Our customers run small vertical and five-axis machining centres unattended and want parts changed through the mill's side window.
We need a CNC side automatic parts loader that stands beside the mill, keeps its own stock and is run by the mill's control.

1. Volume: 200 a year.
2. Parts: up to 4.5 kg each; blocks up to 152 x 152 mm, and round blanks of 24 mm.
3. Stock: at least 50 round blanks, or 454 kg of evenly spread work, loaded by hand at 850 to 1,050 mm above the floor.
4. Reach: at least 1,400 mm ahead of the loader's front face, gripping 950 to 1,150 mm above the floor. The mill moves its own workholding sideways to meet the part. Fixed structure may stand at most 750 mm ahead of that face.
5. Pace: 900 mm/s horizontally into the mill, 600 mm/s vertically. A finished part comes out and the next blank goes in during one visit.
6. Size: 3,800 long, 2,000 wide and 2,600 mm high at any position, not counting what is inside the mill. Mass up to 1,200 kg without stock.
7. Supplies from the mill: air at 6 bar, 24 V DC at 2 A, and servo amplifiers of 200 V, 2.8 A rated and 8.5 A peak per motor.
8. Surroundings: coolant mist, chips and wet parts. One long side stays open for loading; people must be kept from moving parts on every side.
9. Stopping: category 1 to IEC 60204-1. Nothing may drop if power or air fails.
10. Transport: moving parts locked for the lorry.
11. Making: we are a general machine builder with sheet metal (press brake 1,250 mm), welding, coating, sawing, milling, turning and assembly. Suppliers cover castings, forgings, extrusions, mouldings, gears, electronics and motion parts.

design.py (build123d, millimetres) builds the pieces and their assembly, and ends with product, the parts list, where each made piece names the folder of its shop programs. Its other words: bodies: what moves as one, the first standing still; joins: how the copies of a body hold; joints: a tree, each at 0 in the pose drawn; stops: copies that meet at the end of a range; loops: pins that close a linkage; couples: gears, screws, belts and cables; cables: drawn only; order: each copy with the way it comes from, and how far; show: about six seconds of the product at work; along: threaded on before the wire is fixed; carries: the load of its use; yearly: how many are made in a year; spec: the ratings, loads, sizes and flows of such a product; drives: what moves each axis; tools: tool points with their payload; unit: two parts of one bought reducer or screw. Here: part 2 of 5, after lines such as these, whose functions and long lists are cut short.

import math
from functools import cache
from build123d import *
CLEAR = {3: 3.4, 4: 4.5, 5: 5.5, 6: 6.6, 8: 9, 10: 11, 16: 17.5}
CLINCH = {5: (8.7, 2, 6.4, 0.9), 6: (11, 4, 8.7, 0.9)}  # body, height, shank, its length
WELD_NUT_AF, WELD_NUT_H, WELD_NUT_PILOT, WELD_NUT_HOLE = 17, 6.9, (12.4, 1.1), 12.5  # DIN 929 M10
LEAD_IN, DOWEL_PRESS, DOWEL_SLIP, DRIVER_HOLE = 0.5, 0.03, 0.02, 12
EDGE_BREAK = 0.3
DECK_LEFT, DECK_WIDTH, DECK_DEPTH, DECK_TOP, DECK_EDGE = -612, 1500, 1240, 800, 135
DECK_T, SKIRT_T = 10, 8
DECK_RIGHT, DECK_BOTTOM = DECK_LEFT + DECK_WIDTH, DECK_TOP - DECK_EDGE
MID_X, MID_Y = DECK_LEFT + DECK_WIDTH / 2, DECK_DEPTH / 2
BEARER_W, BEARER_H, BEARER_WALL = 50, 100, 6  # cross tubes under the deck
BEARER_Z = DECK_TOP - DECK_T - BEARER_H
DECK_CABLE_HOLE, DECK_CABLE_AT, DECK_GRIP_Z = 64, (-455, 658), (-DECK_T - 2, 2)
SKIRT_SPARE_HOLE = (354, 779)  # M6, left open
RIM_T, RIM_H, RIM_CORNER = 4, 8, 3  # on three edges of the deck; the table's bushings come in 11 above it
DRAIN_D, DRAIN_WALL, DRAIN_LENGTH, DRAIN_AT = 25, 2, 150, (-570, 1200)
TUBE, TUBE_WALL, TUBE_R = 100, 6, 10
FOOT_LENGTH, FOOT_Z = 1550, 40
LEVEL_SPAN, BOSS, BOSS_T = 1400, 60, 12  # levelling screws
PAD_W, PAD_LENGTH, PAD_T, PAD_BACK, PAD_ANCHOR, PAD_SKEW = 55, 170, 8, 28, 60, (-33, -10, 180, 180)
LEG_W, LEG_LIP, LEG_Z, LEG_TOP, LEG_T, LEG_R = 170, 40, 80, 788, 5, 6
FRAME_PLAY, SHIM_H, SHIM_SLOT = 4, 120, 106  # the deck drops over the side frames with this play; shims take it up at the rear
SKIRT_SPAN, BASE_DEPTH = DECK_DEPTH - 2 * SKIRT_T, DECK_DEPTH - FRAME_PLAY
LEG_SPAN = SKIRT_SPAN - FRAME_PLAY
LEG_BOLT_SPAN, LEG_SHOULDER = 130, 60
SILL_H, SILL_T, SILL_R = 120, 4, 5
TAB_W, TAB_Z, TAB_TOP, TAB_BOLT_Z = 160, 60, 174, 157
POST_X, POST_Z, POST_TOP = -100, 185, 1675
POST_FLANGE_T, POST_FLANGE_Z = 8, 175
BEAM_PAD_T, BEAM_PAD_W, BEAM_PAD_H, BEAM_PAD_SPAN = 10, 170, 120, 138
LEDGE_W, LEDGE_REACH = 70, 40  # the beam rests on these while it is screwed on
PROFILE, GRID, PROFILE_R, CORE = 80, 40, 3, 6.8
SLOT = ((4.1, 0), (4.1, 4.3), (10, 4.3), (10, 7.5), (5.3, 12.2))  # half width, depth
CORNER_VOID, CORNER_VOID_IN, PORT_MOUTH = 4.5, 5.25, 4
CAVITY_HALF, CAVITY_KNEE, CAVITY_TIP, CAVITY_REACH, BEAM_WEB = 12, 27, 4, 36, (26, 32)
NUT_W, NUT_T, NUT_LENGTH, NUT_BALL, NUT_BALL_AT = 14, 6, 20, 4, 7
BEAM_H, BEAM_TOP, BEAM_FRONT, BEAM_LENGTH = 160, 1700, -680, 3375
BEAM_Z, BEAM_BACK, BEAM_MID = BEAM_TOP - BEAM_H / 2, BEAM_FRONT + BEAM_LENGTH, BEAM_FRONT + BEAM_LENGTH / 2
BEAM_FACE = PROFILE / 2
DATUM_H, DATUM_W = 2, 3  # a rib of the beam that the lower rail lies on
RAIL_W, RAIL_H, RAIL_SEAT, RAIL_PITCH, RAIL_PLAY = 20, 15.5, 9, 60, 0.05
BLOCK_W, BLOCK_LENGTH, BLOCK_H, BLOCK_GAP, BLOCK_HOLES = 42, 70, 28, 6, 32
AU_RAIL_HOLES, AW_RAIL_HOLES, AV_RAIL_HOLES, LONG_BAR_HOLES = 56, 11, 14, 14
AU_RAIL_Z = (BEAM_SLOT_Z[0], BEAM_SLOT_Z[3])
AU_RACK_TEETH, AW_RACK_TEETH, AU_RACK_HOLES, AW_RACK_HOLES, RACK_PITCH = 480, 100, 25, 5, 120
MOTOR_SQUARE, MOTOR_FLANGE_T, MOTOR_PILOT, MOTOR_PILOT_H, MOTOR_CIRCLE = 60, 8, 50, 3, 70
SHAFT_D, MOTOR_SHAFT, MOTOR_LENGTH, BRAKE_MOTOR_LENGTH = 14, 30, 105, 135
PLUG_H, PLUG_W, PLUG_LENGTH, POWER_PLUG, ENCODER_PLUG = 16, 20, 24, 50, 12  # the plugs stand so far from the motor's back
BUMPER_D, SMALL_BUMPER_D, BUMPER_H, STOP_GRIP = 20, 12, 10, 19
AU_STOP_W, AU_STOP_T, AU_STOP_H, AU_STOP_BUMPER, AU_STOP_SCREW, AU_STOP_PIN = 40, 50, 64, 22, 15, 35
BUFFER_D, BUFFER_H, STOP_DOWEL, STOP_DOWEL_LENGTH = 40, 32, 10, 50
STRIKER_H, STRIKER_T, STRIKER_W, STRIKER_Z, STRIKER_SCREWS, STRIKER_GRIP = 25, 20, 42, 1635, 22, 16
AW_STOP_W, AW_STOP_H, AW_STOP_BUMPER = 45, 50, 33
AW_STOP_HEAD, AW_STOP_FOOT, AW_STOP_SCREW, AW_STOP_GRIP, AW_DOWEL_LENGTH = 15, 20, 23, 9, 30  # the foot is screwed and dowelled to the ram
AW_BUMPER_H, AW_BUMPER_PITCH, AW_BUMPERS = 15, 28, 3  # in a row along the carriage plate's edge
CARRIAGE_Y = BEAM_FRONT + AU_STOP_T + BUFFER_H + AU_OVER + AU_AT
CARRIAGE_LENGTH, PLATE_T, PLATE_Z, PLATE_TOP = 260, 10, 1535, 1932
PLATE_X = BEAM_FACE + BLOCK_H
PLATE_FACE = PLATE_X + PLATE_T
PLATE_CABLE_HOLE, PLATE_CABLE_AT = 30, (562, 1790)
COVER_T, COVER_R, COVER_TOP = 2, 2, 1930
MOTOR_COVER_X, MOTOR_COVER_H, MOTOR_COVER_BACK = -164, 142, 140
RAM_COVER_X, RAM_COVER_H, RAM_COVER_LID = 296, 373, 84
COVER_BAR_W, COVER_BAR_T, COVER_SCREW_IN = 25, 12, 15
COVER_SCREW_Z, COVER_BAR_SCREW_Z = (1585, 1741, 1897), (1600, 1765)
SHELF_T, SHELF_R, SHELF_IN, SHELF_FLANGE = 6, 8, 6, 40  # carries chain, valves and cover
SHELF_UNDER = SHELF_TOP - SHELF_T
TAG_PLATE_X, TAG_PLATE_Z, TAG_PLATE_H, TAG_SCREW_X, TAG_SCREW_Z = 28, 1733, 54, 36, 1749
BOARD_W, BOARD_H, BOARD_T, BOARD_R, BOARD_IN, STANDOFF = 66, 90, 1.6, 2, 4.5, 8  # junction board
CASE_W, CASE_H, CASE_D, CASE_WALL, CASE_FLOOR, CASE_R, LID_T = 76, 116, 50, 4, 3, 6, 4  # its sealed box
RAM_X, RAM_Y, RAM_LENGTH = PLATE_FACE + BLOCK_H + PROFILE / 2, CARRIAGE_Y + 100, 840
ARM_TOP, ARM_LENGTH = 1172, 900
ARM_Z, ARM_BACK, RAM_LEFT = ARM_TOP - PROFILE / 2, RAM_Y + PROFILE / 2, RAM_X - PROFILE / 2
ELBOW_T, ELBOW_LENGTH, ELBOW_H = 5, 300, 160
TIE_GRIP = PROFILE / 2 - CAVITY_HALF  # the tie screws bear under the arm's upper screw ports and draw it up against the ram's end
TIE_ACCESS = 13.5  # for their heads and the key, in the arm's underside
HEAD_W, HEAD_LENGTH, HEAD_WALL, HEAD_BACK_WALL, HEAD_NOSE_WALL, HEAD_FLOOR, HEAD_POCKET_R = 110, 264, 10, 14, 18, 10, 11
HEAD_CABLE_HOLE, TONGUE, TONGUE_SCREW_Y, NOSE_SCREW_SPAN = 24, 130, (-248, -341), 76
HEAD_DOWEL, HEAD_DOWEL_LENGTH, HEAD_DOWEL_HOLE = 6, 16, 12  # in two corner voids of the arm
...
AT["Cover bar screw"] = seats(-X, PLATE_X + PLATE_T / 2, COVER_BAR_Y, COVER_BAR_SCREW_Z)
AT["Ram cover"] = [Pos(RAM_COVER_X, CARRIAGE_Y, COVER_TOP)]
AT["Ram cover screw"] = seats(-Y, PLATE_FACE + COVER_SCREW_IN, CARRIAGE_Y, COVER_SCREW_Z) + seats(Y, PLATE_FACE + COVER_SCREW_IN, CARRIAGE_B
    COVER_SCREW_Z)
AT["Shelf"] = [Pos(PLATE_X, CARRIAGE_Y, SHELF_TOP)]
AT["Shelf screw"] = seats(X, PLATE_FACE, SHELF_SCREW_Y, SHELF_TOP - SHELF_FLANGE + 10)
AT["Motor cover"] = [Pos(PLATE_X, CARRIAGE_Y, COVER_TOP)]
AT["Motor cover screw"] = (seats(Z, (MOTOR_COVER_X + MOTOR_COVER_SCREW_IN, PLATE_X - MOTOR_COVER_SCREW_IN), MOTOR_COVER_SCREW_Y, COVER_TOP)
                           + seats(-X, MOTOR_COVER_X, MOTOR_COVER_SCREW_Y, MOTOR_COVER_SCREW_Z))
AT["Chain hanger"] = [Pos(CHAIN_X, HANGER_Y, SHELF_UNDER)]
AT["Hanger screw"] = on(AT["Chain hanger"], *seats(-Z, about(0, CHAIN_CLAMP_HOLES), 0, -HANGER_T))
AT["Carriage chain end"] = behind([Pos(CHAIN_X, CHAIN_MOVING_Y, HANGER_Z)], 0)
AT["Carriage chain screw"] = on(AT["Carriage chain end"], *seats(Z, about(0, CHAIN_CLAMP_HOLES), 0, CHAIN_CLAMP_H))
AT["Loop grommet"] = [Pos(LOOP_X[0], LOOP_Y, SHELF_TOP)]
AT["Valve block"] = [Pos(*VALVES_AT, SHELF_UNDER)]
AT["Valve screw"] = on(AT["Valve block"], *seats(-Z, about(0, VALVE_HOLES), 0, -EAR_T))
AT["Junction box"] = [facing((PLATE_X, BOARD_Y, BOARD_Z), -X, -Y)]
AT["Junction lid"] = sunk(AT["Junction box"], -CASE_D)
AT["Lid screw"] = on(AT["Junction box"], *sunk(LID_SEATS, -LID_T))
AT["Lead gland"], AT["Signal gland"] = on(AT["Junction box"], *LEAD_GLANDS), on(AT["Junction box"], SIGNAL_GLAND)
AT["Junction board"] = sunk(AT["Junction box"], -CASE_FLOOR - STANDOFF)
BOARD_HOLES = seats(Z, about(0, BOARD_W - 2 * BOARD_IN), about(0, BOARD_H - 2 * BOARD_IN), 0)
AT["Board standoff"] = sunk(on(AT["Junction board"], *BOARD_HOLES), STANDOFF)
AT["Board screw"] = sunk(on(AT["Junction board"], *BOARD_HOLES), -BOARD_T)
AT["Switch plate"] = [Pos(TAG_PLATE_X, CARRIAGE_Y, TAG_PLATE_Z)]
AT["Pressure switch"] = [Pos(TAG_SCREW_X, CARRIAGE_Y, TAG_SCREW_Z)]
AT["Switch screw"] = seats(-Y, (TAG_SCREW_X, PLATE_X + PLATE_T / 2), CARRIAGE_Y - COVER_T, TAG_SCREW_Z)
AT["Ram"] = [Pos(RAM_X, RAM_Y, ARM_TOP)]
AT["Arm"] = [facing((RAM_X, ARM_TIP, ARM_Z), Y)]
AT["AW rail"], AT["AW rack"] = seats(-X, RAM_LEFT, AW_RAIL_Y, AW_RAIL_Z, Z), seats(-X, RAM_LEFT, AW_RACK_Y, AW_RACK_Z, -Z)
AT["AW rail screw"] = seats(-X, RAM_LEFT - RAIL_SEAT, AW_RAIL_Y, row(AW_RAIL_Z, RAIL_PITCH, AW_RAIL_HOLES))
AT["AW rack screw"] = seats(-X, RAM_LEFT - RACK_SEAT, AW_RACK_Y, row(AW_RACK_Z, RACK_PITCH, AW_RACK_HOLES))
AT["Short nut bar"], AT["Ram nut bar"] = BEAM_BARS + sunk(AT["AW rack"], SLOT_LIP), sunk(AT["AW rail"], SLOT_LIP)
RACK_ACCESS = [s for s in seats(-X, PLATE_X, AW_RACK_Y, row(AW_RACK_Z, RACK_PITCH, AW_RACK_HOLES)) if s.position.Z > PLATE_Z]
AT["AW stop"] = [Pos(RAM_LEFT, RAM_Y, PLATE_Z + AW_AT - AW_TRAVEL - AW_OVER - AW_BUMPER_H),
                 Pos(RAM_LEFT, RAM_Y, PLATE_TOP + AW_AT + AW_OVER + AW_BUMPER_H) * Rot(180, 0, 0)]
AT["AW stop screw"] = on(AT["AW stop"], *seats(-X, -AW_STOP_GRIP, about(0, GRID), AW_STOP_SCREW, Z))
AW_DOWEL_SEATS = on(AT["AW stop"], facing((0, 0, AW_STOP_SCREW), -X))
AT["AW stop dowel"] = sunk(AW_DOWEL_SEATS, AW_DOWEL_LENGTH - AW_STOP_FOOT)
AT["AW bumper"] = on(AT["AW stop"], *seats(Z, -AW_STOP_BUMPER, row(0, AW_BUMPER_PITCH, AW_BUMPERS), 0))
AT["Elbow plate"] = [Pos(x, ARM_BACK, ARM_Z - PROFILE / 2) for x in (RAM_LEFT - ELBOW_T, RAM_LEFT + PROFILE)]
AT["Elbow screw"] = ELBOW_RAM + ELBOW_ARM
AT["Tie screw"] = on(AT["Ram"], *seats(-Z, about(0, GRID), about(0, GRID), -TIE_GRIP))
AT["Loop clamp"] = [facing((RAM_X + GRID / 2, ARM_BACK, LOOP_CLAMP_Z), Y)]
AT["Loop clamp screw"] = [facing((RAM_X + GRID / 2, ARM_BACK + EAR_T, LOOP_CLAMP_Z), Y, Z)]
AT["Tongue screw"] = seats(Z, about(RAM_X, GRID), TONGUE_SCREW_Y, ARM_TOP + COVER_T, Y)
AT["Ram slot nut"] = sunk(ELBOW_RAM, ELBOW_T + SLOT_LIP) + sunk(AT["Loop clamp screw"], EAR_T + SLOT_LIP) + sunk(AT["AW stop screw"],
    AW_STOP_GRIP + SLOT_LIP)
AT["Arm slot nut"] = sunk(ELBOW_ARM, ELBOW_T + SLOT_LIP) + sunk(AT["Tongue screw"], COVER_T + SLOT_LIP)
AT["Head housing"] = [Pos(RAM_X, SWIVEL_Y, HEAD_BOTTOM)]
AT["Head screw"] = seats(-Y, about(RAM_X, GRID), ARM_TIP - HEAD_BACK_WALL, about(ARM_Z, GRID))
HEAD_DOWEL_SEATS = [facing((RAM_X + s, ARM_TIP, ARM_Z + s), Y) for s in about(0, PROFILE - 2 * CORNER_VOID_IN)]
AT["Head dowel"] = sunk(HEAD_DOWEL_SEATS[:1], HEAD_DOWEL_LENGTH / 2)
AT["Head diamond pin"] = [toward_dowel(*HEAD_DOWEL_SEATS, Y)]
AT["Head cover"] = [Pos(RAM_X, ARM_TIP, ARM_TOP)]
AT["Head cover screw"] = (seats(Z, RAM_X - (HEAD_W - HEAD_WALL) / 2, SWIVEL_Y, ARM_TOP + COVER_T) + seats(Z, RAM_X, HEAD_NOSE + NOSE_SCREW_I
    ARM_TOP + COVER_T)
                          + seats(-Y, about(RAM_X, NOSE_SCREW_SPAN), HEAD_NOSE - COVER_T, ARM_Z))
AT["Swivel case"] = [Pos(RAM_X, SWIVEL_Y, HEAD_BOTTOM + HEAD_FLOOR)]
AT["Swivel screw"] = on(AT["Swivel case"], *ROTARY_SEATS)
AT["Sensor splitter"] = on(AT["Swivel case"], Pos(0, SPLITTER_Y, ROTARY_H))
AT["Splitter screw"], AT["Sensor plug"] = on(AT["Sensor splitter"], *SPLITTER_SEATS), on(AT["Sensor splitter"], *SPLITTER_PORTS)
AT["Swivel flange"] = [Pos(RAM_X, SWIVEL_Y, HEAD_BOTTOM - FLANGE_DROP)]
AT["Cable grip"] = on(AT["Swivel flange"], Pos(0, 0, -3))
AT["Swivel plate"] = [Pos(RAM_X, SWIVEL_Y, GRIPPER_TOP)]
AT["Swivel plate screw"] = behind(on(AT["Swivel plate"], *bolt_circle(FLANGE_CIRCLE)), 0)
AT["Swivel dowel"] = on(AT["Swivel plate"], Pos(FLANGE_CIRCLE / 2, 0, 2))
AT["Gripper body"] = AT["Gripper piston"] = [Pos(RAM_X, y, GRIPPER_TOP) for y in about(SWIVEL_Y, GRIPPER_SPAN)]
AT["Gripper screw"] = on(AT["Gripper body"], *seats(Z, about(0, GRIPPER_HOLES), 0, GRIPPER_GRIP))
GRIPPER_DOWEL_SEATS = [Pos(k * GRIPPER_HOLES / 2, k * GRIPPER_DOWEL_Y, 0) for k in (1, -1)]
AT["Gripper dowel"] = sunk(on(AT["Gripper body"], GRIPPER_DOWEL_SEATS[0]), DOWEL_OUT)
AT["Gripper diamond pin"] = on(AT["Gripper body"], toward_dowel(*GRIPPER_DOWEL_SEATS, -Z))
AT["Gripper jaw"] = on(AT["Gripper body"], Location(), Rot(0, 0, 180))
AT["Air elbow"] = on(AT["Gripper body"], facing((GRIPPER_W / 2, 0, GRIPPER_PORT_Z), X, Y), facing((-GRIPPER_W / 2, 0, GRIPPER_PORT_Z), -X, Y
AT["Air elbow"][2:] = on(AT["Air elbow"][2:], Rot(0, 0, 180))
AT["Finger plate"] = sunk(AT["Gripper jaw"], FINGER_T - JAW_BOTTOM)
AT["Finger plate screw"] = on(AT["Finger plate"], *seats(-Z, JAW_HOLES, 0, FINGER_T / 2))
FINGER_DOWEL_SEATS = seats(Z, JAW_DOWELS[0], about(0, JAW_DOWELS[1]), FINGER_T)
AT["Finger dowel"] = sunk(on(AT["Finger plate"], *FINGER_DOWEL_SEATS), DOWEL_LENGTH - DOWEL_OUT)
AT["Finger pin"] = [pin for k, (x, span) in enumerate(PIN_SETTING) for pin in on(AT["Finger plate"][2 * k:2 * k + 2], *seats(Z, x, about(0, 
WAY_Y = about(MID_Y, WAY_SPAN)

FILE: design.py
WAY_SEATS = seats(Z, row(0, WAY_HOLES[0], WAY_SCREWS), about(0, WAY_HOLES[1]), WAY_FLANGE)
BUSH_SEATS = seats(Z, about(0, BUSH_HOLES[0]), about(0, BUSH_HOLES[1]), BUSH_TOP)
AT["Table way"] = seats(Z, WAY_X, WAY_Y, DECK_TOP)
AT["Way screw"] = on(AT["Table way"], *WAY_SEATS)
AT["Table bush"] = seats(Z, about(TABLE_X, BUSH_SPAN), WAY_Y, DECK_TOP + WAY_H)
AT["Table riser"] = sunk(AT["Table bush"], -BUSH_TOP)
AT["Table plate"] = [Pos(TABLE_X, MID_Y, TABLE_Z)]
AT["Bush screw"] = sunk(on(AT["Table bush"], *BUSH_SEATS), -RISER_H - TABLE_T)
AT["Table template"] = [Pos(TABLE_X, MID_Y, TABLE_Z + TABLE_T)]
AT["Template screw"] = on(AT["Table template"], *seats(Z, *(about(0, span) for span in TEMPLATE_SIDE_SCREWS), TEMPLATE_T),
                          *seats(Z, TEMPLATE_END_SCREWS[0], about(0, TEMPLATE_END_SCREWS[1]), TEMPLATE_T))
AT["Screw housing"] = [facing((HOUSING_LEFT, MID_Y, DECK_TOP), X, Y)]
AT["Housing screw"] = seats(Z, row(HOUSING_LEFT + HOUSING_LENGTH / 2, HOUSING_SCREWS[0], 3), about(MID_Y, HOUSING_SCREWS[1]), DECK_TOP + HOUSING_WALL)
AT["Drive block"] = [Pos(DRIVE_BLOCK_X, MID_Y, SCREW_Z)]
AT["Drive block screw"] = seats(-Z, about(DRIVE_BLOCK_X - DRIVE_BLOCK_LENGTH / 2, DRIVE_BLOCK_SCREWS[0]), about(MID_Y, DRIVE_BLOCK_SCREWS[1]),
                                DECK_TOP - DECK_T)
AT["Bearing cap"], AT["End plate"] = [Pos(DRIVE_BLOCK_X, MID_Y, SCREW_Z)], [Pos(HOUSING_RIGHT, MID_Y, SCREW_Z)]
AT["Bearing cap screw"] = seats(X, HOUSING_LEFT, about(MID_Y, BEARING_CAP_SCREWS[0]), about(SCREW_Z, BEARING_CAP_SCREWS[1]))
AT["End plate screw"] = seats(X, HOUSING_RIGHT + END_T, about(MID_Y, HOUSING_PORTS[0]), about(DECK_TOP + HOUSING_H / 2, HOUSING_PORTS[1]))
AT["AV bumper"] = seats(X, HOUSING_LEFT, MID_Y, AV_BUMPER_Z) + seats(-X, HOUSING_RIGHT, MID_Y, AV_BUMPER_Z)
AT["Ball screw"] = seats(X, DRIVE_BLOCK_X, MID_Y, SCREW_Z)
AT["Thrust bearing inner"] = AT["Thrust bearing outer"] = seats(X, (DRIVE_BLOCK_X - BEARING_W, DRIVE_BLOCK_X - 2 * BEARING_W), MID_Y, SCREW_Z)
AT["End bearing inner"] = AT["End bearing outer"] = seats(X, HOUSING_RIGHT, MID_Y, SCREW_Z)
AT["Bearing shim"] = seats(-X, DRIVE_BLOCK_X - 2 * BEARING_W, MID_Y, SCREW_Z)
AT["Bearing nut"] = seats(-X, DRIVE_BLOCK_X - 2 * BEARING_W, MID_Y, SCREW_Z)
AT["Coupling"] = sunk([AV_DRIVE], COUPLING_LENGTH / 2 - MOTOR_SHAFT)
COUPLING_SEATS = seats(Y, *COUPLING_SCREW_AT, about(COUPLING_LENGTH / 2, COUPLING_LENGTH - COUPLING_HUB))
AT["Coupling screw"] = on(AT["Coupling"], *COUPLING_SEATS)
AT["Ball nut"] = [Pos(BALL_NUT_X, MID_Y, SCREW_Z)]
AT["AV rail"], AT["AV block"] = seats(Z, AV_RAIL_X, MID_Y, AV_RAIL_Z), seats(Z, AV_BLOCK_X, MID_Y, AV_RAIL_Z)
AT["AV rail screw"] = seats(Z, row(AV_RAIL_X, RAIL_PITCH, AV_RAIL_HOLES), MID_Y, AV_RAIL_Z + RAIL_SEAT)
AT["Yoke foot"] = sunk(AT["AV block"], -BLOCK_H)
AT["AV block screw"] = sunk(on(AT["AV block"], *BLOCK_SEATS), -YOKE_FOOT_GRIP)
AT["Nut yoke"] = [Pos(YOKE_X, MID_Y, YOKE_Z)]
AT["Nut screw"] = seats(Z, about(AV_BLOCK_X, BALL_NUT_HOLES) + about(BALL_NUT_X, BALL_NUT_HOLES), MID_Y, YOKE_Z + YOKE_GRIP)
AT["Yoke screw"] = seats(Z, about(YOKE_X, YOKE_SCREWS[0]), about(MID_Y, YOKE_SCREWS[1]), TABLE_Z + TABLE_T)
AT["Drip strip"] = [Pos(HOUSING_LEFT + HOUSING_LENGTH / 2, MID_Y, DECK_TOP + END_H)]
AT["Strip screw"] = on(AT["Drip strip"], *seats(Z, about(0, HOUSING_LENGTH + END_T), about(0, STRIP_SCREWS), STRIP_T))
AT["Motor box"] = [Pos(BOX_X, MID_Y, DECK_TOP)]
AT["Box foot"] = seats(Z, BOX_FOOT_X, MID_Y, DECK_TOP)
AT["Box foot screw"] = seats(Z, BOX_FOOT_X, about(MID_Y, BOX_FOOT_SCREWS), DECK_TOP + GUARD_T)
AT["Box screw"] = both_ends(BOX_FOOT_X, MID_Y - BOX_D / 2, DECK_TOP + BOX_SCREW_H)
AT["Box nut"] = behind(AT["Box screw"], COVER_T + GUARD_T)
AT["Deck grommet"] = [Pos(*DECK_CABLE_AT, DECK_TOP)]
POWER_GRIP, ENCODER_GRIP = (Pos(AV_DRIVE.position.X - MOTOR_LENGTH + plug, DECK_CABLE_AT[1], DECK_TOP) for plug in (POWER_PLUG, ENCODER_PLUG))
AT["Air unit"], AT["Exhaust valve"] = (seats(-X, DECK_LEFT - GUARD_T, y, AIR_Z, -Y) for y in (AIR_UNIT_Y, EXHAUST_Y))
AIR_UNIT_SEATS = seats(Z, about(0, AIR_UNIT_HOLES), 0, EAR_T)
AT["Air unit screw"] = on(AT["Air unit"] + AT["Exhaust valve"], *AIR_UNIT_SEATS)
AT["Mill plug"] = [Pos(COIL_AT[0] + 30, COIL_AT[1] - 25, DECK_TOP)]
AT["Air coupler"] = [Pos(COIL_AT[0] - 20, COIL_AT[1] - 10, DECK_TOP)]
AT["Earth lug"] = seats(-X, POST_X - LEG_W / 2, EARTH_Y, LEG_Z + SILL_H / 2, -Z)
AT["Earth screw"], AT["Earth nut"] = sunk(AT["Earth lug"], -LUG_T), behind(AT["Earth lug"], SILL_T)

# Guards
AT["Side guard"] = [Pos(DECK_LEFT, 0, GUARD_Z)]
AT["Side guard screw"] = seats(-X, DECK_LEFT - GUARD_T, row(MID_Y, SIDE_GUARD_PITCH, 3), SIDE_GUARD_SCREW_Z)
AT["Guard pane"] = seats(X, DECK_LEFT, WINDOW_Y, WINDOW_Z)
PANE_SEATS = seats(Z, about(0, PANE_SCREWS), row(0, PANE_SCREWS / 2, 3), PANE_T) + seats(Z, 0, about(0, PANE_SCREWS), PANE_T)
AT["Pane screw"] = on(AT["Guard pane"], *PANE_SEATS)
AT["Pane nut"] = behind(AT["Pane screw"], PANE_T + GUARD_T)
AT["Filler"] = [Pos(FILLER_X, 0, GUARD_Z)]
FILLER_SEAM = seats(-Y, DECK_LEFT - GUARD_SCREW_IN, 0, FILLER_SEAM_Z)
FILLER_MILL = seats(-Y, FILLER_X + GUARD_SCREW_IN, 0, FILLER_MILL_Z)  # parked in their nuts until they hold the filler to the mill's wall
GUARD_SEAM = seats(-Y, DECK_LEFT + GUARD_SCREW_IN, DECK_DEPTH - GUARD_T, GUARD_SEAM_Z)
AT["Right wing"] = [Pos(DECK_RIGHT, DECK_DEPTH, 0) * Rot(0, 0, 90 + WING_ANGLE)]
AT["Left wing"] = [Pos(DECK_LEFT, DECK_DEPTH, 0) * Rot(0, 0, 90 - WING_ANGLE)]
AT["Wing cap"] = [AT["Right wing"][0] * Pos(10, GUARD_LIP / 2, WING_TOP), AT["Left wing"][0] * Pos(10, -GUARD_LIP / 2, WING_TOP)]
AT["Wing stiffener"] = on(AT["Right wing"], *(Pos(HAT_FROM + k * HAT_LENGTH, GUARD_T, HAT_Z) for k in (0, 1)))
AT["Wing screw"] = seats(Y, about(MID_X, DECK_WIDTH - 2 * WING_SCREW_IN), DECK_DEPTH + GUARD_T, WING_SCREW_Z)
AT["Back panel"] = [Pos(MID_X, BEAM_BACK, WING_BACK_Z)]
AT["Back screw"] = seats(Y, about(MID_X, 2 * (BACK_HALF - GUARD_SCREW_IN)), BEAM_BACK + GUARD_T, BACK_SCREW_Z)
AT["Beam end screw"] = seats(Y, about(0, GRID), BEAM_BACK + GUARD_T, AU_RAIL_Z)
AT["Drip tray"] = [Pos(MID_X, DECK_DEPTH, TRAY_Z) * Rot(TRAY_SLOPE, 0, 0)]
TRAY_HALF = DECK_WIDTH / 2 - GUARD_T / cos(WING_ANGLE)
# The right wing's outward normal, as the tray sees it
TRAY_WALL = Vector(cos(WING_ANGLE), sin(WING_ANGLE) * cos(TRAY_SLOPE), -sin(WING_ANGLE) * sin(TRAY_SLOPE))
TRAY_EDGE = Z.cross(TRAY_WALL).normalized()
TRAY_SEATS = [TRAY_HALF * X + TRAY_EDGE * s + TRAY_WALL.cross(TRAY_EDGE) * GUARD_SCREW_IN + TRAY_WALL * GUARD_T
              for s in row(TRAY_FROM + TRAY_LIP_LENGTH / 2, TRAY_SCREW_PITCH, 6)]
AT["Tray screw"] = on(AT["Drip tray"],
                      *(facing((k * p.X, p.Y, p.Z), Vector(k * TRAY_WALL.X, TRAY_WALL.Y, TRAY_WALL.Z), Vector(k * TRAY_EDGE.X, TRAY_EDGE.Y, 0))
                                         for k in (-1, 1) for p in TRAY_SEATS))
AT["Filler screw"], AT["Guard seam screw"] = FILLER_SEAM + FILLER_MILL, GUARD_SEAM
AT["Side guard nut"], AT["Filler nut"] = behind(FILLER_SEAM, 2 * GUARD_T), behind(FILLER_MILL, GUARD_T)
AT["Left wing nut"], AT["Right wing nut"] = behind(AT["Back screw"][:3] + GUARD_SEAM, 2 * GUARD_T), behind(AT["Back screw"][3:], 2 * GUARD_T)
AT["Tray nut"] = behind(AT["Tray screw"], 2 * GUARD_T)
AT["Sensor bracket"] = [Pos(SENSOR_X, DECK_DEPTH + GUARD_T, SENSOR_Z)]
AT["Sensor bracket screw"] = seats(-Y, SENSOR_SCREW_X, DECK_DEPTH, SENSOR_SCREW_Z)
AT["Sensor bracket nut"] = behind(AT["Sensor bracket screw"], 2 * GUARD_T)
AT["Curtain sensor"] = [Pos(SENSOR_X, SENSOR_Y, SENSOR_Z)]
AT["Sensor screw"] = seats(X, SENSOR_X + GUARD_T, SENSOR_Y, SENSOR_Z)
AT["Stop button"] = on(AT["Right wing"], facing((STOP_BUTTON_AT, 0, HAT_Z), -Y))  # on the outside of the loading side
DECK_CLIPS = [facing((x, DECK_CABLE_AT[1] + 40, DECK_TOP - DECK_T), -Z, X) for x in DECK_CLIP_X]
WING_CLIPS = on(AT["Right wing"], *seats(-Y, STOP_BUTTON_AT, 0, WING_CLIP_Z, Z), *seats(-Y, SENSOR_CLIP[0], 0, SENSOR_CLIP[1], Z))
AT["Cable clip"] = DECK_CLIPS + WING_CLIPS
STOP_BUTTON_SEATS = seats(Z, about(0, STOP_BUTTON_HOLES), 0, EAR_T)
AT["Stop button screw"] = on(AT["Stop button"], *STOP_BUTTON_SEATS)
AT["Stop button nut"] = behind(AT["Stop button screw"], EAR_T + GUARD_T)

# Shipping restraints, locked: the screws are run home, and stand in holes of the arm, the table and the head
AT["Arm restraint"] = [Pos(RED_FACE, 0, DECK_BOTTOM)]
AT["Arm restraint screw"] = seats(-Y, RED_TOE_SCREW[0], -RED_T, RED_TOE_SCREW[1]) + seats(-Y, RED_SCREW_X, -RED_T, RED_SCREW_Z)
AT["Arm lock screw"] = seats(-X, RED_FACE - RED_T, row(ARM_LOCK_Y, ARM_LOCK_PITCH, 4), ARM_Z - GRID / 2)

AT["Table restraint"] = [Pos(LOCK_X + LOCK_W / 2, LOCK_Y, DECK_TOP)]
AT["Table restraint screw"] = on(AT["Table restraint"], *seats(Z, about(0, LOCK_SCREWS), LOCK_SCREW_Y, RED_T))
AT["Table lock screw"] = on(AT["Table restraint"], *seats(-Z, 0, LOCK_SCREW_Y, TABLE_Z - LOCK_GAP - RED_T - DECK_TOP))
AT["Swivel lock screw"] = on(AT["Swivel plate"], facing((SWIVEL_LOCK_AT, 0, 0), -Z))
ARM_LOCK_SEATS = sunk(AT["Arm lock screw"], RED_T + LOCK_GAP)
LOCK_ACCESS = on(AT["Table restraint"], Pos(0, LOCK_SCREW_Y, RED_T))


# ---------------------------------------------------------------- base

def foot_tube(name):
    """Its threads run on from those of the bosses and tabs."""
    with BuildPart() as part:
        extrude(Plane.YZ * box_tube(TUBE, TUBE, TUBE_WALL, TUBE_R), FOOT_LENGTH / 2, both=True)
        drill(seats(-Z, about(0, LEVEL_SPAN), 0, -TUBE / 2), 16, TUBE_WALL)
        drill(own(name, sunk(AT["Foot bolt"], LEG_T + SKIRT_T)), 10, TUBE_WALL)
    return part.part


def make_front_foot_tube():
    return foot_tube("Front foot tube")


def make_rear_foot_tube():
    return foot_tube("Rear foot tube")


def make_foot_tab():
    with BuildPart() as part:
        brick(about(0, TAB_W), (0, SKIRT_T), (0, TAB_TOP - TAB_Z))
        fillet(part.edges().filter_by(Axis.Y), 4)
        drill(own("Foot tab", AT["Tab bolt"]), CLEAR[10], SKIRT_T)
        drill(own("Foot tab", sunk(AT["Foot bolt"], LEG_T)), 10, SKIRT_T)
    return part.part


def make_foot_boss():
    with BuildPart() as part:
        with BuildSketch():
            RectangleRounded(BOSS, BOSS, 6)
        extrude(amount=BOSS_T)
        drill([Pos(0, 0, BOSS_T)], 16, BOSS_T)
    return part.part


def make_anchor_pad():
    with BuildPart() as part:
        with BuildSketch():
            with Locations((0, PAD_BACK - PAD_LENGTH / 2)):
                RectangleRounded(PAD_W, PAD_LENGTH, 3)
            Circle(CLEAR[10] / 2, mode=Mode.SUBTRACT)  # takes the levelling screw's pilot
            with Locations((0, -PAD_ANCHOR)):
                SlotOverall(36, CLEAR[16], rotation=90, mode=Mode.SUBTRACT)  # for a floor anchor
        extrude(amount=PAD_T)
    return part.part


def side_frame(name, nuts, edge):
    """Web, front leg and rear leg in one folded plate; the deck's bearers lie on the web."""
    with BuildPart() as part:
        extrude(folded([(-LEG_W, LEG_LIP), (-LEG_W, 0), (0, 0), (0, LEG_SPAN), (-LEG_W, LEG_SPAN), (-LEG_W, LEG_SPAN - LEG_LIP)], LEG_T, LEG_R),
                LEG_TOP - LEG_Z, Z)
        brick((-LEG_T, 0), (LEG_SHOULDER, LEG_SPAN - LEG_SHOULDER), (BEARER_Z - LEG_Z, LEG_TOP), Mode.SUBTRACT)
        break_edges(part, LEG_T, edge)
        drill(behind(own(name, AT[nuts]), LEG_T), WELD_NUT_HOLE, LEG_T + 1)
        drill(own(name, AT["Foot bolt"]), CLEAR[10], LEG_T)
    return part.part


def make_left_side_frame(edge=EDGE_BREAK):
    return side_frame("Left side frame", "Left frame nut", edge)


def make_right_side_frame(edge=EDGE_BREAK):
    return side_frame("Right side frame", "Right frame nut", edge)


def make_frame_shim():
    """Its thickness is picked from 1 to 6 to suit the gap."""
    with BuildPart() as part:
        with BuildSketch():
            RectangleRounded(TAB_W, SHIM_H, 4)
            with GridLocations(LEG_BOLT_SPAN, 0, 2, 1):
                SlotOverall(SHIM_SLOT, CLEAR[10], rotation=90, mode=Mode.SUBTRACT)
        extrude(amount=FRAME_PLAY)
    return part.part


def make_sill(edge=EDGE_BREAK):
    with BuildPart() as part:
        extrude(Plane.XZ * folded([(-LEG_W, SILL_H), (-LEG_W, 0), (-LEG_T, 0)], SILL_T, SILL_R), LEG_SPAN / 2 - LEG_LIP, both=True)
        break_edges(part, SILL_T, edge)
        drill(own("Sill", AT["Earth lug"]), 6, SILL_T)
    return part.part


def make_deck_plate(edge=EDGE_BREAK):
    with BuildPart() as part:
        with BuildSketch():
            RectangleRounded(DECK_WIDTH, DECK_DEPTH, 3)
        extrude(amount=-DECK_T)
        break_edges(part, DECK_T, edge)
        drill(own("Deck plate", AT["Way screw"] + sunk(AT["AV rail screw"], RAIL_SEAT)), 5, 2 * DECK_T)
        drill(own("Deck plate", AT["Housing screw"] + AT["Box foot screw"] + AT["Table restraint screw"]), 6, 2 * DECK_T)
        drill(own("Deck plate", LOCK_ACCESS), DRIVER_HOLE, 2 * DECK_T)
        drill(own("Deck plate", AT["Drive block screw"]), CLEAR[6], DECK_T)
        drill(own("Deck plate", AT["Deck grommet"]), DECK_CABLE_HOLE, DECK_T)
        drill(own("Deck plate", sunk(AT["Drain pipe"], -DECK_T)), DRAIN_D - 2 * DRAIN_WALL, DECK_T)
    return part.part


def skirt(part, length, edge):
    brick(about(0, length), (0, SKIRT_T), (0, DECK_EDGE - DECK_T))
    break_edges(part, SKIRT_T, edge)


def make_front_skirt(edge=EDGE_BREAK):
    with BuildPart() as part:
        skirt(part, DECK_WIDTH, edge)
        drill(own("Front skirt", AT["Deck bolt"] + AT["Post bolt"]), CLEAR[10], POST_FLANGE_T + SKIRT_T)
        drill(own("Front skirt", AT["Arm restraint screw"] + seats(-Y, SKIRT_SPARE_HOLE[0], 0, SKIRT_SPARE_HOLE[1])), 6, RED_T + SKIRT_T)
    return part.part


def make_rear_skirt(edge=EDGE_BREAK):
    with BuildPart() as part:
        skirt(part, DECK_WIDTH, edge)
        drill(own("Rear skirt", AT["Deck bolt"] + AT["Post bolt"]), CLEAR[10], POST_FLANGE_T + SKIRT_T)
        drill(own("Rear skirt", AT["Wing screw"]), 8, GUARD_T + SKIRT_T)
    return part.part


def make_left_skirt(edge=EDGE_BREAK):
    with BuildPart() as part:
        skirt(part, SKIRT_SPAN, edge)
        drill(own("Left skirt", AT["Side guard screw"]), 8, GUARD_T + SKIRT_T)
        drill(own("Left skirt", AT["Air unit screw"]), 5, EAR_T + GUARD_T + SKIRT_T)
    return part.part


def make_right_skirt(edge=EDGE_BREAK):
    with BuildPart() as part:
        skirt(part, SKIRT_SPAN, edge)
    return part.part


def deck_rim(length, edge):
    """Keeps coolant on the deck"""
    with BuildPart() as part:
        brick(about(0, length), (0, RIM_T), (0, RIM_H))
        break_edges(part, RIM_T, edge)
    return part.part


def make_long_rim(edge=EDGE_BREAK):
    return deck_rim(DECK_WIDTH - 2 * RIM_CORNER, edge)


def make_short_rim(edge=EDGE_BREAK):
    return deck_rim(DECK_DEPTH - 2 * RIM_T, edge)


def make_drain_pipe():
    """Ends below the skirts, where a hose goes on."""
    with BuildPart() as part:
        disc(DRAIN_D, -DRAIN_LENGTH, 0)
        disc(DRAIN_D - 2 * DRAIN_WALL, -DRAIN_LENGTH, 0, Mode.SUBTRACT)
    return part.part


def make_deck_bearer():
    with BuildPart() as part:
        extrude(Plane.YZ * box_tube(BEARER_W, BEARER_H, BEARER_WALL, TUBE_R), DECK_WIDTH / 2 - SKIRT_T, both=True)
        drill(seats(-Z, 0, 0, -BEARER_H / 2), CLEAR[6], BEARER_WALL)  # vents the closed tube
    return part.part


def make_post_tube():
    with BuildPart() as part:
        extrude(box_tube(TUBE, TUBE, TUBE_WALL, TUBE_R), POST_TOP - POST_Z)
        chamfer(part.faces().filter_by(Axis.Z).edges(), EDGE_BREAK)
    return part.part


def make_post_flange(edge=EDGE_BREAK):
    with BuildPart() as part:
        brick(about(0, LEG_W), (-POST_FLANGE_T, 0), (0, DECK_TOP - POST_FLANGE_Z))
        fillet(part.edges().filter_by(Axis.Y), 4)
        break_edges(part, POST_FLANGE_T, edge)
        drill(own("Post flange", AT["Post bolt"]), CLEAR[10], POST_FLANGE_T)
    return part.part


def make_post_spacer():
    """Fills the step between the deck's skirt and the leg"""
    with BuildPart() as part:
        brick(about(0, TAB_W), (0, SKIRT_T), (0, DECK_BOTTOM - POST_FLANGE_Z - 1))
        fillet(part.edges().filter_by(Axis.Y), 4)
        drill(own("Post spacer", AT["Post bolt"]), CLEAR[10], POST_FLANGE_T + SKIRT_T)
    return part.part


def make_beam_pad():
    with BuildPart() as part:
        brick((-BEAM_PAD_T, 0), about(0, BEAM_PAD_W), about(0, BEAM_PAD_H))
        fillet(part.edges().filter_by(Axis.X), 5)
        drill(own("Beam pad", AT["Beam screw"]), CLEAR[8], BEAM_PAD_T)
    return part.part


def make_beam_ledge():
    with BuildPart() as part:
        brick((0, LEDGE_REACH), about(0, LEDGE_W), (-BEAM_PAD_T, 0))
        fillet(part.edges().filter_by(Axis.Z).group_by(Axis.X)[-1], 5)
    return part.part


# ---------------------------------------------------------------- beam, ram and arm

def cavity_arm(turn):
    """The part of a profile's cavity that reaches out between two slots."""
    return outline(mirrored([(CAVITY_HALF, 0), (CAVITY_HALF, CAVITY_KNEE), (CAVITY_TIP, CAVITY_REACH)])).rotate(Axis.Z, turn)


def profile(height):
    """The section of the slotted profile, 80 or 160 high."""
    rows = row(0, GRID, height // GRID)
    groove = outline(mirrored(SLOT))
    arms = {turn: cavity_arm(turn) for turn in (0, 90, 180, 270)}
    with BuildSketch() as cavity:
        for y in row(0, GRID, len(rows) - 1):
            with Locations((0, y)):
                for arm in arms.values():
                    add(arm)
        if height > PROFILE:
            with Locations([(0, y) for y in about(0, sum(BEAM_WEB))]):
                Rectangle(PROFILE, BEAM_WEB[1] - BEAM_WEB[0], mode=Mode.SUBTRACT)
        fillet(cavity.vertices(), 1.5)
    with BuildSketch() as section:
        RectangleRounded(PROFILE, height, PROFILE_R)
        with Locations([Pos(k * PROFILE / 2, y) * Rot(0, 0, k * 90) for k in (1, -1) for y in rows],
                       [Pos(x, k * height / 2) * Rot(0, 0, 90 + k * 90) for k in (1, -1) for x in about(0, GRID)]):
            add(groove, mode=Mode.SUBTRACT)
        add(cavity.sketch, mode=Mode.SUBTRACT)
        with GridLocations(GRID, GRID, 2, len(rows)):
            Circle(CORE / 2, mode=Mode.SUBTRACT)
        with GridLocations(PROFILE - 2 * CORNER_VOID_IN, height - 2 * CORNER_VOID_IN, 2, 2):
            RectangleRounded(CORNER_VOID, CORNER_VOID, 1, mode=Mode.SUBTRACT)
        if height > PROFILE:
            with GridLocations(GRID, 0, 2, 1):  # the four middle screw ports are open
                Rectangle(PORT_MOUTH, GRID, mode=Mode.SUBTRACT)
            with Locations((-PROFILE / 2, rows[0] - RAIL_W / 2)):
                Rectangle(DATUM_H, DATUM_W, align=Align.MAX)
    return section.sketch


def make_beam():
    """Bright as extruded, since the anodising tank is shorter"""
    with BuildPart() as part:
        extrude(profile(BEAM_H), BEAM_H, Z)  # the front end, then the rest of its length
        chamfer(part.edges().group_by(Axis.Z)[0], EDGE_BREAK)
        extrude(part.faces().sort_by(Axis.Z)[-1], BEAM_LENGTH - BEAM_H, Z)
        drill(own("Beam", sunk(AT["Beam end screw"], GUARD_T)), 8, 22)
        drill(own("Beam", STOP_DOWEL_SEATS), STOP_DOWEL + DOWEL_SLIP, STOP_DOWEL_LENGTH - AU_STOP_W)
    return part.part


def make_ram():
    with BuildPart() as part:
        extrude(profile(PROFILE), RAM_LENGTH, Z)
        chamfer(part.edges().group_by(Axis.Z)[-1], EDGE_BREAK)
        drill(own("Ram", sunk(AT["Tie screw"], TIE_GRIP)), 8, 20)
        drill(own("Ram", AW_DOWEL_SEATS), STOP_DOWEL + DOWEL_SLIP, AW_DOWEL_LENGTH - AW_STOP_FOOT)
    return part.part


def make_arm():
    with BuildPart() as part:
        extrude(profile(PROFILE), ARM_LENGTH, Z)
        drill(own("Arm", sunk(AT["Head screw"], HEAD_BACK_WALL)), 8, 25)
        drill(own("Arm", behind(HEAD_DOWEL_SEATS, 0)), HEAD_DOWEL + DOWEL_SLIP, HEAD_DOWEL_HOLE)
        drill(own("Arm", AT["Tie screw"]), CLEAR[8], TIE_GRIP)
        drill(own("Arm", sunk(AT["Tie screw"], TIE_GRIP - PROFILE)), TIE_ACCESS, PROFILE / 2)
        blind(own("Arm", ARM_LOCK_SEATS), CLEAR[6], ARM_LOCK_HOLE)  # through the slot's floor, into the screw port
    return part.part

def nut_bar(holes, pitch):
    """Lies in a slot and takes the screws of a rail or rack"""
    with BuildPart() as part:
        Box(holes * pitch - 20, NUT_W, NUT_T, align=HANGING)
        drill(seats(Z, row(0, pitch, holes), 0, 0), 5, NUT_T)
    return part.part


def make_long_nut_bar():
    return nut_bar(LONG_BAR_HOLES, RAIL_PITCH)


def make_short_nut_bar():
    return nut_bar(AW_RACK_HOLES, RACK_PITCH)


def make_ram_nut_bar():
    return nut_bar(AW_RAIL_HOLES, RAIL_PITCH)


def make_au_stop():
    with BuildPart() as part:
        brick((0, AU_STOP_W), (-AU_STOP_T, 0), about(0, AU_STOP_H))
        counterbore(own("AU stop", AT["AU stop screw"][:2]), 8, AU_STOP_W - STOP_GRIP, STOP_GRIP)
        drill(own("AU stop", sunk(STOP_DOWEL_SEATS[:1], -AU_STOP_W)), STOP_DOWEL - DOWEL_PRESS, AU_STOP_W)
        tap(own("AU stop", AT["AU bumper"][:1]), 8, 16)
    return part.part


def make_aw_stop():
    """The head carries the bumpers; the foot passes between the carriage plate and the ram."""
    with BuildPart() as part:
        brick((-AW_STOP_W, 0), about(0, PROFILE), (-AW_STOP_HEAD, 0))
        brick((-AW_STOP_FOOT, 0), about(0, PROFILE), (0, AW_STOP_H - AW_STOP_HEAD))
        counterbore(own("AW stop", AT["AW stop screw"][:2]), 8, AW_STOP_FOOT - AW_STOP_GRIP, AW_STOP_GRIP)
        drill(own("AW stop", sunk(AW_DOWEL_SEATS[:1], -AW_STOP_FOOT)), STOP_DOWEL - DOWEL_PRESS, AW_STOP_FOOT)
        drill(own("AW stop", AT["AW bumper"][:AW_BUMPERS]), 6, AW_STOP_HEAD)
    return part.part


def make_elbow_plate():
    with BuildPart() as part:
        extrude(Plane.YZ * outline([(0, 0), (0, ELBOW_H), (-PROFILE, ELBOW_H), (-ELBOW_LENGTH, PROFILE), (-ELBOW_LENGTH, 0)], 5), ELBOW_T, X)
        drill(own("Elbow plate", AT["Elbow screw"]), CLEAR[8], ELBOW_T)
    return part.part


def make_chain_tray(edge=EDGE_BREAK):
    width = -BEAM_FACE - CHAIN_TRAY_X
    with BuildPart() as part:
        section = folded([(-width, CHAIN_TRAY_LIP), (-width, 0), (-COVER_T, 0), (-COVER_T, -CHAIN_TRAY_DROP)], COVER_T, COVER_R)
        extrude(Plane.XZ * section, CHAIN_TRAY_LENGTH / 2, both=True)
        break_edges(part, COVER_T, edge)
        drill(own("Chain tray", AT["Chain tray screw"]), CLEAR[8], COVER_T)
        drill(own("Chain tray", AT["Tray chain nut"]), CLINCH[5][2], COVER_T)
    return part.part


# ---------------------------------------------------------------- carriage

def make_carriage_plate(edge=LEAD_IN):
    name = "Carriage plate"
    with BuildPart() as part:
        brick((0, PLATE_T), (0, CARRIAGE_LENGTH), (0, PLATE_TOP - PLATE_Z))
        fillet(part.edges().filter_by(Axis.X), 3)
        break_edges(part, PLATE_T, edge)
        drill(own(name, sunk([AU_DRIVE, AW_DRIVE], -PLATE_T)), MOTOR_PILOT, PLATE_T)  # H7 for the reducers' pilots
        break_bore(part, MOTOR_PILOT)
        drill(own(name, AT["Plate grommet"]), PLATE_CABLE_HOLE, PLATE_T)
        counterbore(own(name, AT["AU block screw"] + AT["AW block screw"] + AT["Cover bar screw"] + AT["Reducer screw"]), 5, PLATE_T / 2, PLATE_T / 2)
        drill(own(name, RACK_ACCESS), DRIVER_HOLE, PLATE_T)  # the ram's rack is screwed fast in mesh
        drill(own(name, sunk(AT["Striker screw"], STRIKER_GRIP)), 6, PLATE_T)
        drill(own(name, AT["Shelf screw"]), CLEAR[5], PLATE_T)
        drill(own(name, sunk(AT["Board standoff"], CASE_FLOOR)), 3, PLATE_T)
        tap(own(name, sunk(AT["Switch screw"][1:], COVER_T)), 4, 10)
    return part.part


def make_au_striker():
    """Widens the carriage plate's edge to meet the buffer."""
    with BuildPart() as part:
        Box(STRIKER_W, STRIKER_T, STRIKER_H, align=STANDING)
        counterbore(own("AU striker", AT["Striker screw"][:2]), 6, STRIKER_H - STRIKER_GRIP, STRIKER_GRIP)
    return part.part


def make_cover_bar():
    """Carries the ram cover"""
    with BuildPart() as part:
        brick((0, COVER_BAR_W), about(0, COVER_BAR_T), about(0, COVER_SCREW_Z[2] - COVER_SCREW_Z[0] + 30))
        drill(own("Cover bar", AT["Ram cover screw"][:3]), 5, COVER_T + COVER_BAR_T)
        tap(own("Cover bar", sunk(AT["Cover bar screw"][:2], PLATE_T / 2)), 5, 13)
    return part.part


def make_shelf():
    left = MOTOR_COVER_X + COVER_T - PLATE_X
    with BuildPart() as part:
        section = folded([(0, -SHELF_FLANGE), (0, 0), (left, 0), (left, -SHELF_FLANGE)], SHELF_T, SHELF_R)
        extrude(Plane.XZ.offset(-SHELF_IN) * section, CARRIAGE_LENGTH - 2 * SHELF_IN, Y)
        drill(own("Shelf", sunk(AT["Shelf screw"], PLATE_T)), 5, SHELF_T)
        drill(own("Shelf", sunk(AT["Motor cover screw"], COVER_T) + sunk(AT["Hanger screw"], HANGER_T)), 5, SHELF_T)
        drill(own("Shelf", sunk(AT["Valve screw"], EAR_T)), 4, SHELF_T)
        drill(own("Shelf", AT["Loop grommet"]), LOOP_HOLE, SHELF_T)
    return part.part


def make_chain_hanger():
    """Holds the chain's moving end two bend radii above the fixed one, so that the upper run lies level."""
    reach, low = CHAIN_MOVING_Y - HANGER_Y, HANGER_Z - SHELF_UNDER
    web = (reach - HANGER_T) / 2
    with BuildPart() as part:
        section = folded([(-HANGER_END, -HANGER_T), (web, -HANGER_T), (web, low), (reach + HANGER_END, low)], HANGER_T, HANGER_R)
        extrude(Plane.YZ * section, HANGER_W / 2, both=True)
        drill(own("Chain hanger", AT["Hanger screw"]), CLEAR[5], HANGER_T)
        drill(own("Chain hanger", sunk(AT["Carriage chain screw"], CHAIN_CLAMP_H)), 5, HANGER_T)
    return part.part


def make_motor_cover():
    left, right, inset = MOTOR_COVER_X - PLATE_X, -1, setback(COVER_T, COVER_R)
    with BuildPart() as part:
        brick((left + inset, right), (inset, CARRIAGE_LENGTH - inset), (-COVER_T, 0))
        flange((left + inset, 0, 0), (right, 0, 0), -Y, -Z, MOTOR_COVER_H, COVER_T, COVER_R)
        flange((left, inset + 1, 0), (left, CARRIAGE_LENGTH - inset - 1, 0), -X, -Z, MOTOR_COVER_H, COVER_T, COVER_R)
        # The chain comes in beside the short back wall
        flange((right - MOTOR_COVER_BACK, CARRIAGE_LENGTH, 0), (right, CARRIAGE_LENGTH, 0), Y, -Z, MOTOR_COVER_H, COVER_T, COVER_R)
        brick((left, left + inset), (0, COVER_T), (-MOTOR_COVER_H, -inset - COVER_T))  # the front laps the side
        drill(own("Motor cover", AT["Motor cover screw"]), CLEAR[5], COVER_T)
        with BuildSketch():  # an open slot, so that the cover comes off and the loop stays
            with Locations((0, LOOP_Y - CARRIAGE_Y)):
                SlotCenterToCenter(2 * (PLATE_X - LOOP_X[0]), LOOP_HOLE + 10)
        extrude(amount=-COVER_T, mode=Mode.SUBTRACT)
    return part.part


def make_ram_cover(edge=EDGE_BREAK):
    inset = setback(COVER_T, COVER_R)
    with BuildPart() as part:
        brick((-COVER_T, 0), (inset, CARRIAGE_LENGTH - inset), (inset - RAM_COVER_H, -inset))
        for y, out, gap in ((0, -Y, 1), (CARRIAGE_LENGTH, Y, 7)):  # the shorter back clears the ram of the press brake
            depth = RAM_COVER_X - PLATE_FACE - gap
            flange((0, y, inset - RAM_COVER_H), (0, y, -inset), out, -X, depth, COVER_T, COVER_R)
            for z in ((-inset, 0), (-RAM_COVER_H, inset - RAM_COVER_H)):  # front and back lap the lids
                brick((-depth, -inset - COVER_T), (y, y - out.Y * COVER_T), z)
        for z, out in ((0, Z), (-RAM_COVER_H, -Z)):
            flange((0, inset + 1, z), (0, CARRIAGE_LENGTH - inset - 1, z), out, -X, RAM_COVER_LID, COVER_T, COVER_R)
        break_edges(part, COVER_T, edge)
        drill(own("Ram cover", AT["Ram cover screw"]), CLEAR[5], COVER_T)
    return part.part


def make_switch_plate():
    with BuildPart() as part:
        brick((0, PLATE_FACE + 1 - TAG_PLATE_X), (-COVER_T, 0), (0, TAG_PLATE_H))
        fillet(part.edges().filter_by(Axis.Y), 2)
        drill(own("Switch plate", AT["Switch screw"]), CLEAR[4], COVER_T)
    return part.part


def make_junction_board():
    with BuildPart() as part:
        with BuildSketch():
            RectangleRounded(BOARD_W, BOARD_H, BOARD_R)
        extrude(amount=BOARD_T)
        drill(sunk(BOARD_HOLES, -BOARD_T), 3.2, BOARD_T)
    return part.part


# ---------------------------------------------------------------- head

def head_pocket():
    with BuildSketch() as pocket:
        with Locations((0, (HEAD_NOSE_WALL - HEAD_BACK_WALL) / 2)):
            RectangleRounded(HEAD_W - 2 * HEAD_WALL, HEAD_LENGTH - HEAD_NOSE_WALL - HEAD_BACK_WALL, HEAD_POCKET_R)
    return Pos(0, 0, PROFILE) * pocket.sketch

def make_head_housing():
    name = "Head housing"
    with BuildPart() as part:
        Box(HEAD_W, HEAD_LENGTH, PROFILE, align=STANDING)
        chamfer(part.edges().filter_by(Axis.X).group_by(Axis.Z)[-1].sort_by(Axis.Y)[0], COVER_R)  # clears the cover's bend
        extrude(head_pocket(), PROFILE - HEAD_FLOOR, -Z, mode=Mode.SUBTRACT)
        disc(ROTARY_PILOT, 0, HEAD_FLOOR, Mode.SUBTRACT)  # H7 for the swivel's pilot
        break_bore(part, ROTARY_PILOT)
        drill(own(name, sunk(AT["Swivel screw"], ROTARY_GRIP)), 6, HEAD_FLOOR)
        drill(own(name, sunk(AT["Swivel lock screw"], SWIVEL_PLATE_T + FLANGE_DROP)), CLEAR[6], SWIVEL_LOCK_HOLE)  # milled flat, short of the pocket
        drill(own(name, AT["Head screw"]), CLEAR[8], HEAD_BACK_WALL)
        drill(own(name, sunk(AT["Head screw"], HEAD_BACK_WALL - HEAD_LENGTH)), DRIVER_HOLE, HEAD_NOSE_WALL)  # lets the driver through
        blind(own(name, HEAD_DOWEL_SEATS), HEAD_DOWEL - DOWEL_PRESS, HEAD_DOWEL_LENGTH / 2 + 1)
        drill(seats(Y, 0, HEAD_LENGTH / 2, PROFILE / 2), HEAD_CABLE_HOLE, HEAD_BACK_WALL)
        tap(own(name, sunk(AT["Head cover screw"], COVER_T)), 4, 10)
    return part.part


def make_head_cover(edge=EDGE_BREAK):
    nose, inset = -HEAD_LENGTH - COVER_T, setback(COVER_T, COVER_R)
    with BuildPart() as part:
        sheet(Plane.XY, mirrored([(HEAD_W / 2, nose + inset), (HEAD_W / 2, 0), (PROFILE / 2, 0), (PROFILE / 2, TONGUE)]), COVER_T)
        flange((-HEAD_W / 2, nose, COVER_T), (HEAD_W / 2, nose, COVER_T), -Y, -Z, PROFILE + COVER_T, COVER_T, COVER_R)
        break_edges(part, COVER_T, edge)
        drill(own("Head cover", AT["Tongue screw"]), CLEAR[8], COVER_T)
        drill(own("Head cover", AT["Head cover screw"]), CLEAR[4], COVER_T)
    return part.part


def make_swivel_plate():
    name = "Swivel plate"
    with BuildPart() as part:
        with BuildSketch():
            RectangleRounded(SWIVEL_PLATE_W, SWIVEL_PLATE_LENGTH, 10)
            Circle(FLANGE_PILOT / 2, mode=Mode.SUBTRACT)  # H7 on the flange's pilot
        extrude(amount=SWIVEL_PLATE_T)
        break_bore(part, FLANGE_PILOT)
        drill(own(name, AT["Swivel plate screw"]), CLEAR[6], SWIVEL_PLATE_T)
        drill(own(name, AT["Swivel lock screw"]), 6, SWIVEL_PLATE_T)
        counterbore(own(name, AT["Gripper screw"]), 6, SWIVEL_PLATE_T - GRIPPER_GRIP, GRIPPER_GRIP)
        dowels = AT["Swivel dowel"] + on(AT["Gripper body"], *GRIPPER_DOWEL_SEATS)
        drill(own(name, sunk(dowels, -2 * SWIVEL_PLATE_T)), DOWEL - DOWEL_PRESS, 3 * SWIVEL_PLATE_T)
    return part.part


FINGER_SEATS = [s for x, span in FINGER_HOLES for s in seats(Z, x, about(0, span), FINGER_T)]


def make_finger_plate():
    """The pins are set to suit blocks up to 152. The innermost pair grips rounds of 18 to 34, and so the template's blanks."""
    with BuildPart() as part:
        brick((FINGER_IN, FINGER_OUT), about(0, FINGER_W), (0, FINGER_T))
        drill(FINGER_SEATS, PIN_THREAD, FINGER_T)
        drill(FINGER_DOWEL_SEATS, DOWEL - DOWEL_PRESS, FINGER_T)
        counterbore(seats(-Z, JAW_HOLES, 0, FINGER_T / 2), 6, FINGER_T / 2, FINGER_T / 2)
    return part.part


def make_finger_pin():
    """A hexagon collar takes the bending off the stud; the tapered tip finds a part that lies aside."""
    stud, r = PIN_THREAD / 2, PIN_D / 2
    with BuildPart() as part:
        turned([(0, -PIN_LENGTH), (PIN_TIP_D / 2, -PIN_LENGTH), (r, PIN_TAPER - PIN_LENGTH), (r, 0), (stud, 0), (stud, PIN_STUD - PIN_CHAMFER),
                (stud - PIN_CHAMFER, PIN_STUD), (0, PIN_STUD)])
        hexagon(PIN_HEX, -PIN_HEX_H, 0)
        # Serrations that bite the part, and the thread's relief
        for d, z in [(PIN_GROOVE_D, z - PIN_LENGTH) for z in PIN_GROOVES] + [(PIN_RELIEF_D, PIN_GROOVE_W / 2)]:
            with Locations((0, 0, z)):
                Torus((d + PIN_GROOVE_W) / 2, PIN_GROOVE_W / 2, mode=Mode.SUBTRACT)
    return part.part


# ---------------------------------------------------------------- table

def make_table_plate(edge=LEAD_IN):
    name = "Table plate"
    with BuildPart() as part:
        with BuildSketch():
            RectangleRounded(TABLE_W, TABLE_D, 3)
        extrude(amount=TABLE_T)
        break_edges(part, TABLE_T, edge)
        countersink(own(name, AT["Bush screw"] + AT["Yoke screw"]), 6, TABLE_T)
        drill(own(name, AT["Template screw"]), 6, TEMPLATE_T + TABLE_T)
        drill(own(name, sunk(AT["Table lock screw"], RED_T + LOCK_GAP)), CLEAR[6], TABLE_T)
    return part.part


def make_table_template(edge=LEAD_IN):
    with BuildPart() as part:
        with BuildSketch():
            RectangleRounded(TABLE_W, TABLE_D, 3)
            with GridLocations(*POCKET_PITCH, *POCKET_COUNT):
                Circle(POCKET_D / 2, mode=Mode.SUBTRACT)
        extrude(amount=TEMPLATE_T)
        break_edges(part, TEMPLATE_T, edge)  # for the hands that fill it, and to lead the blanks in
        countersink(own("Table template", AT["Template screw"]), 6, TEMPLATE_T)
    return part.part


def make_table_riser():
    with BuildPart() as part:
        Box(BUSH_LENGTH, BUSH_W, RISER_H, align=STANDING)
        drill(sunk(BUSH_SEATS, BUSH_TOP - RISER_H), CLEAR[6], RISER_H)
    return part.part
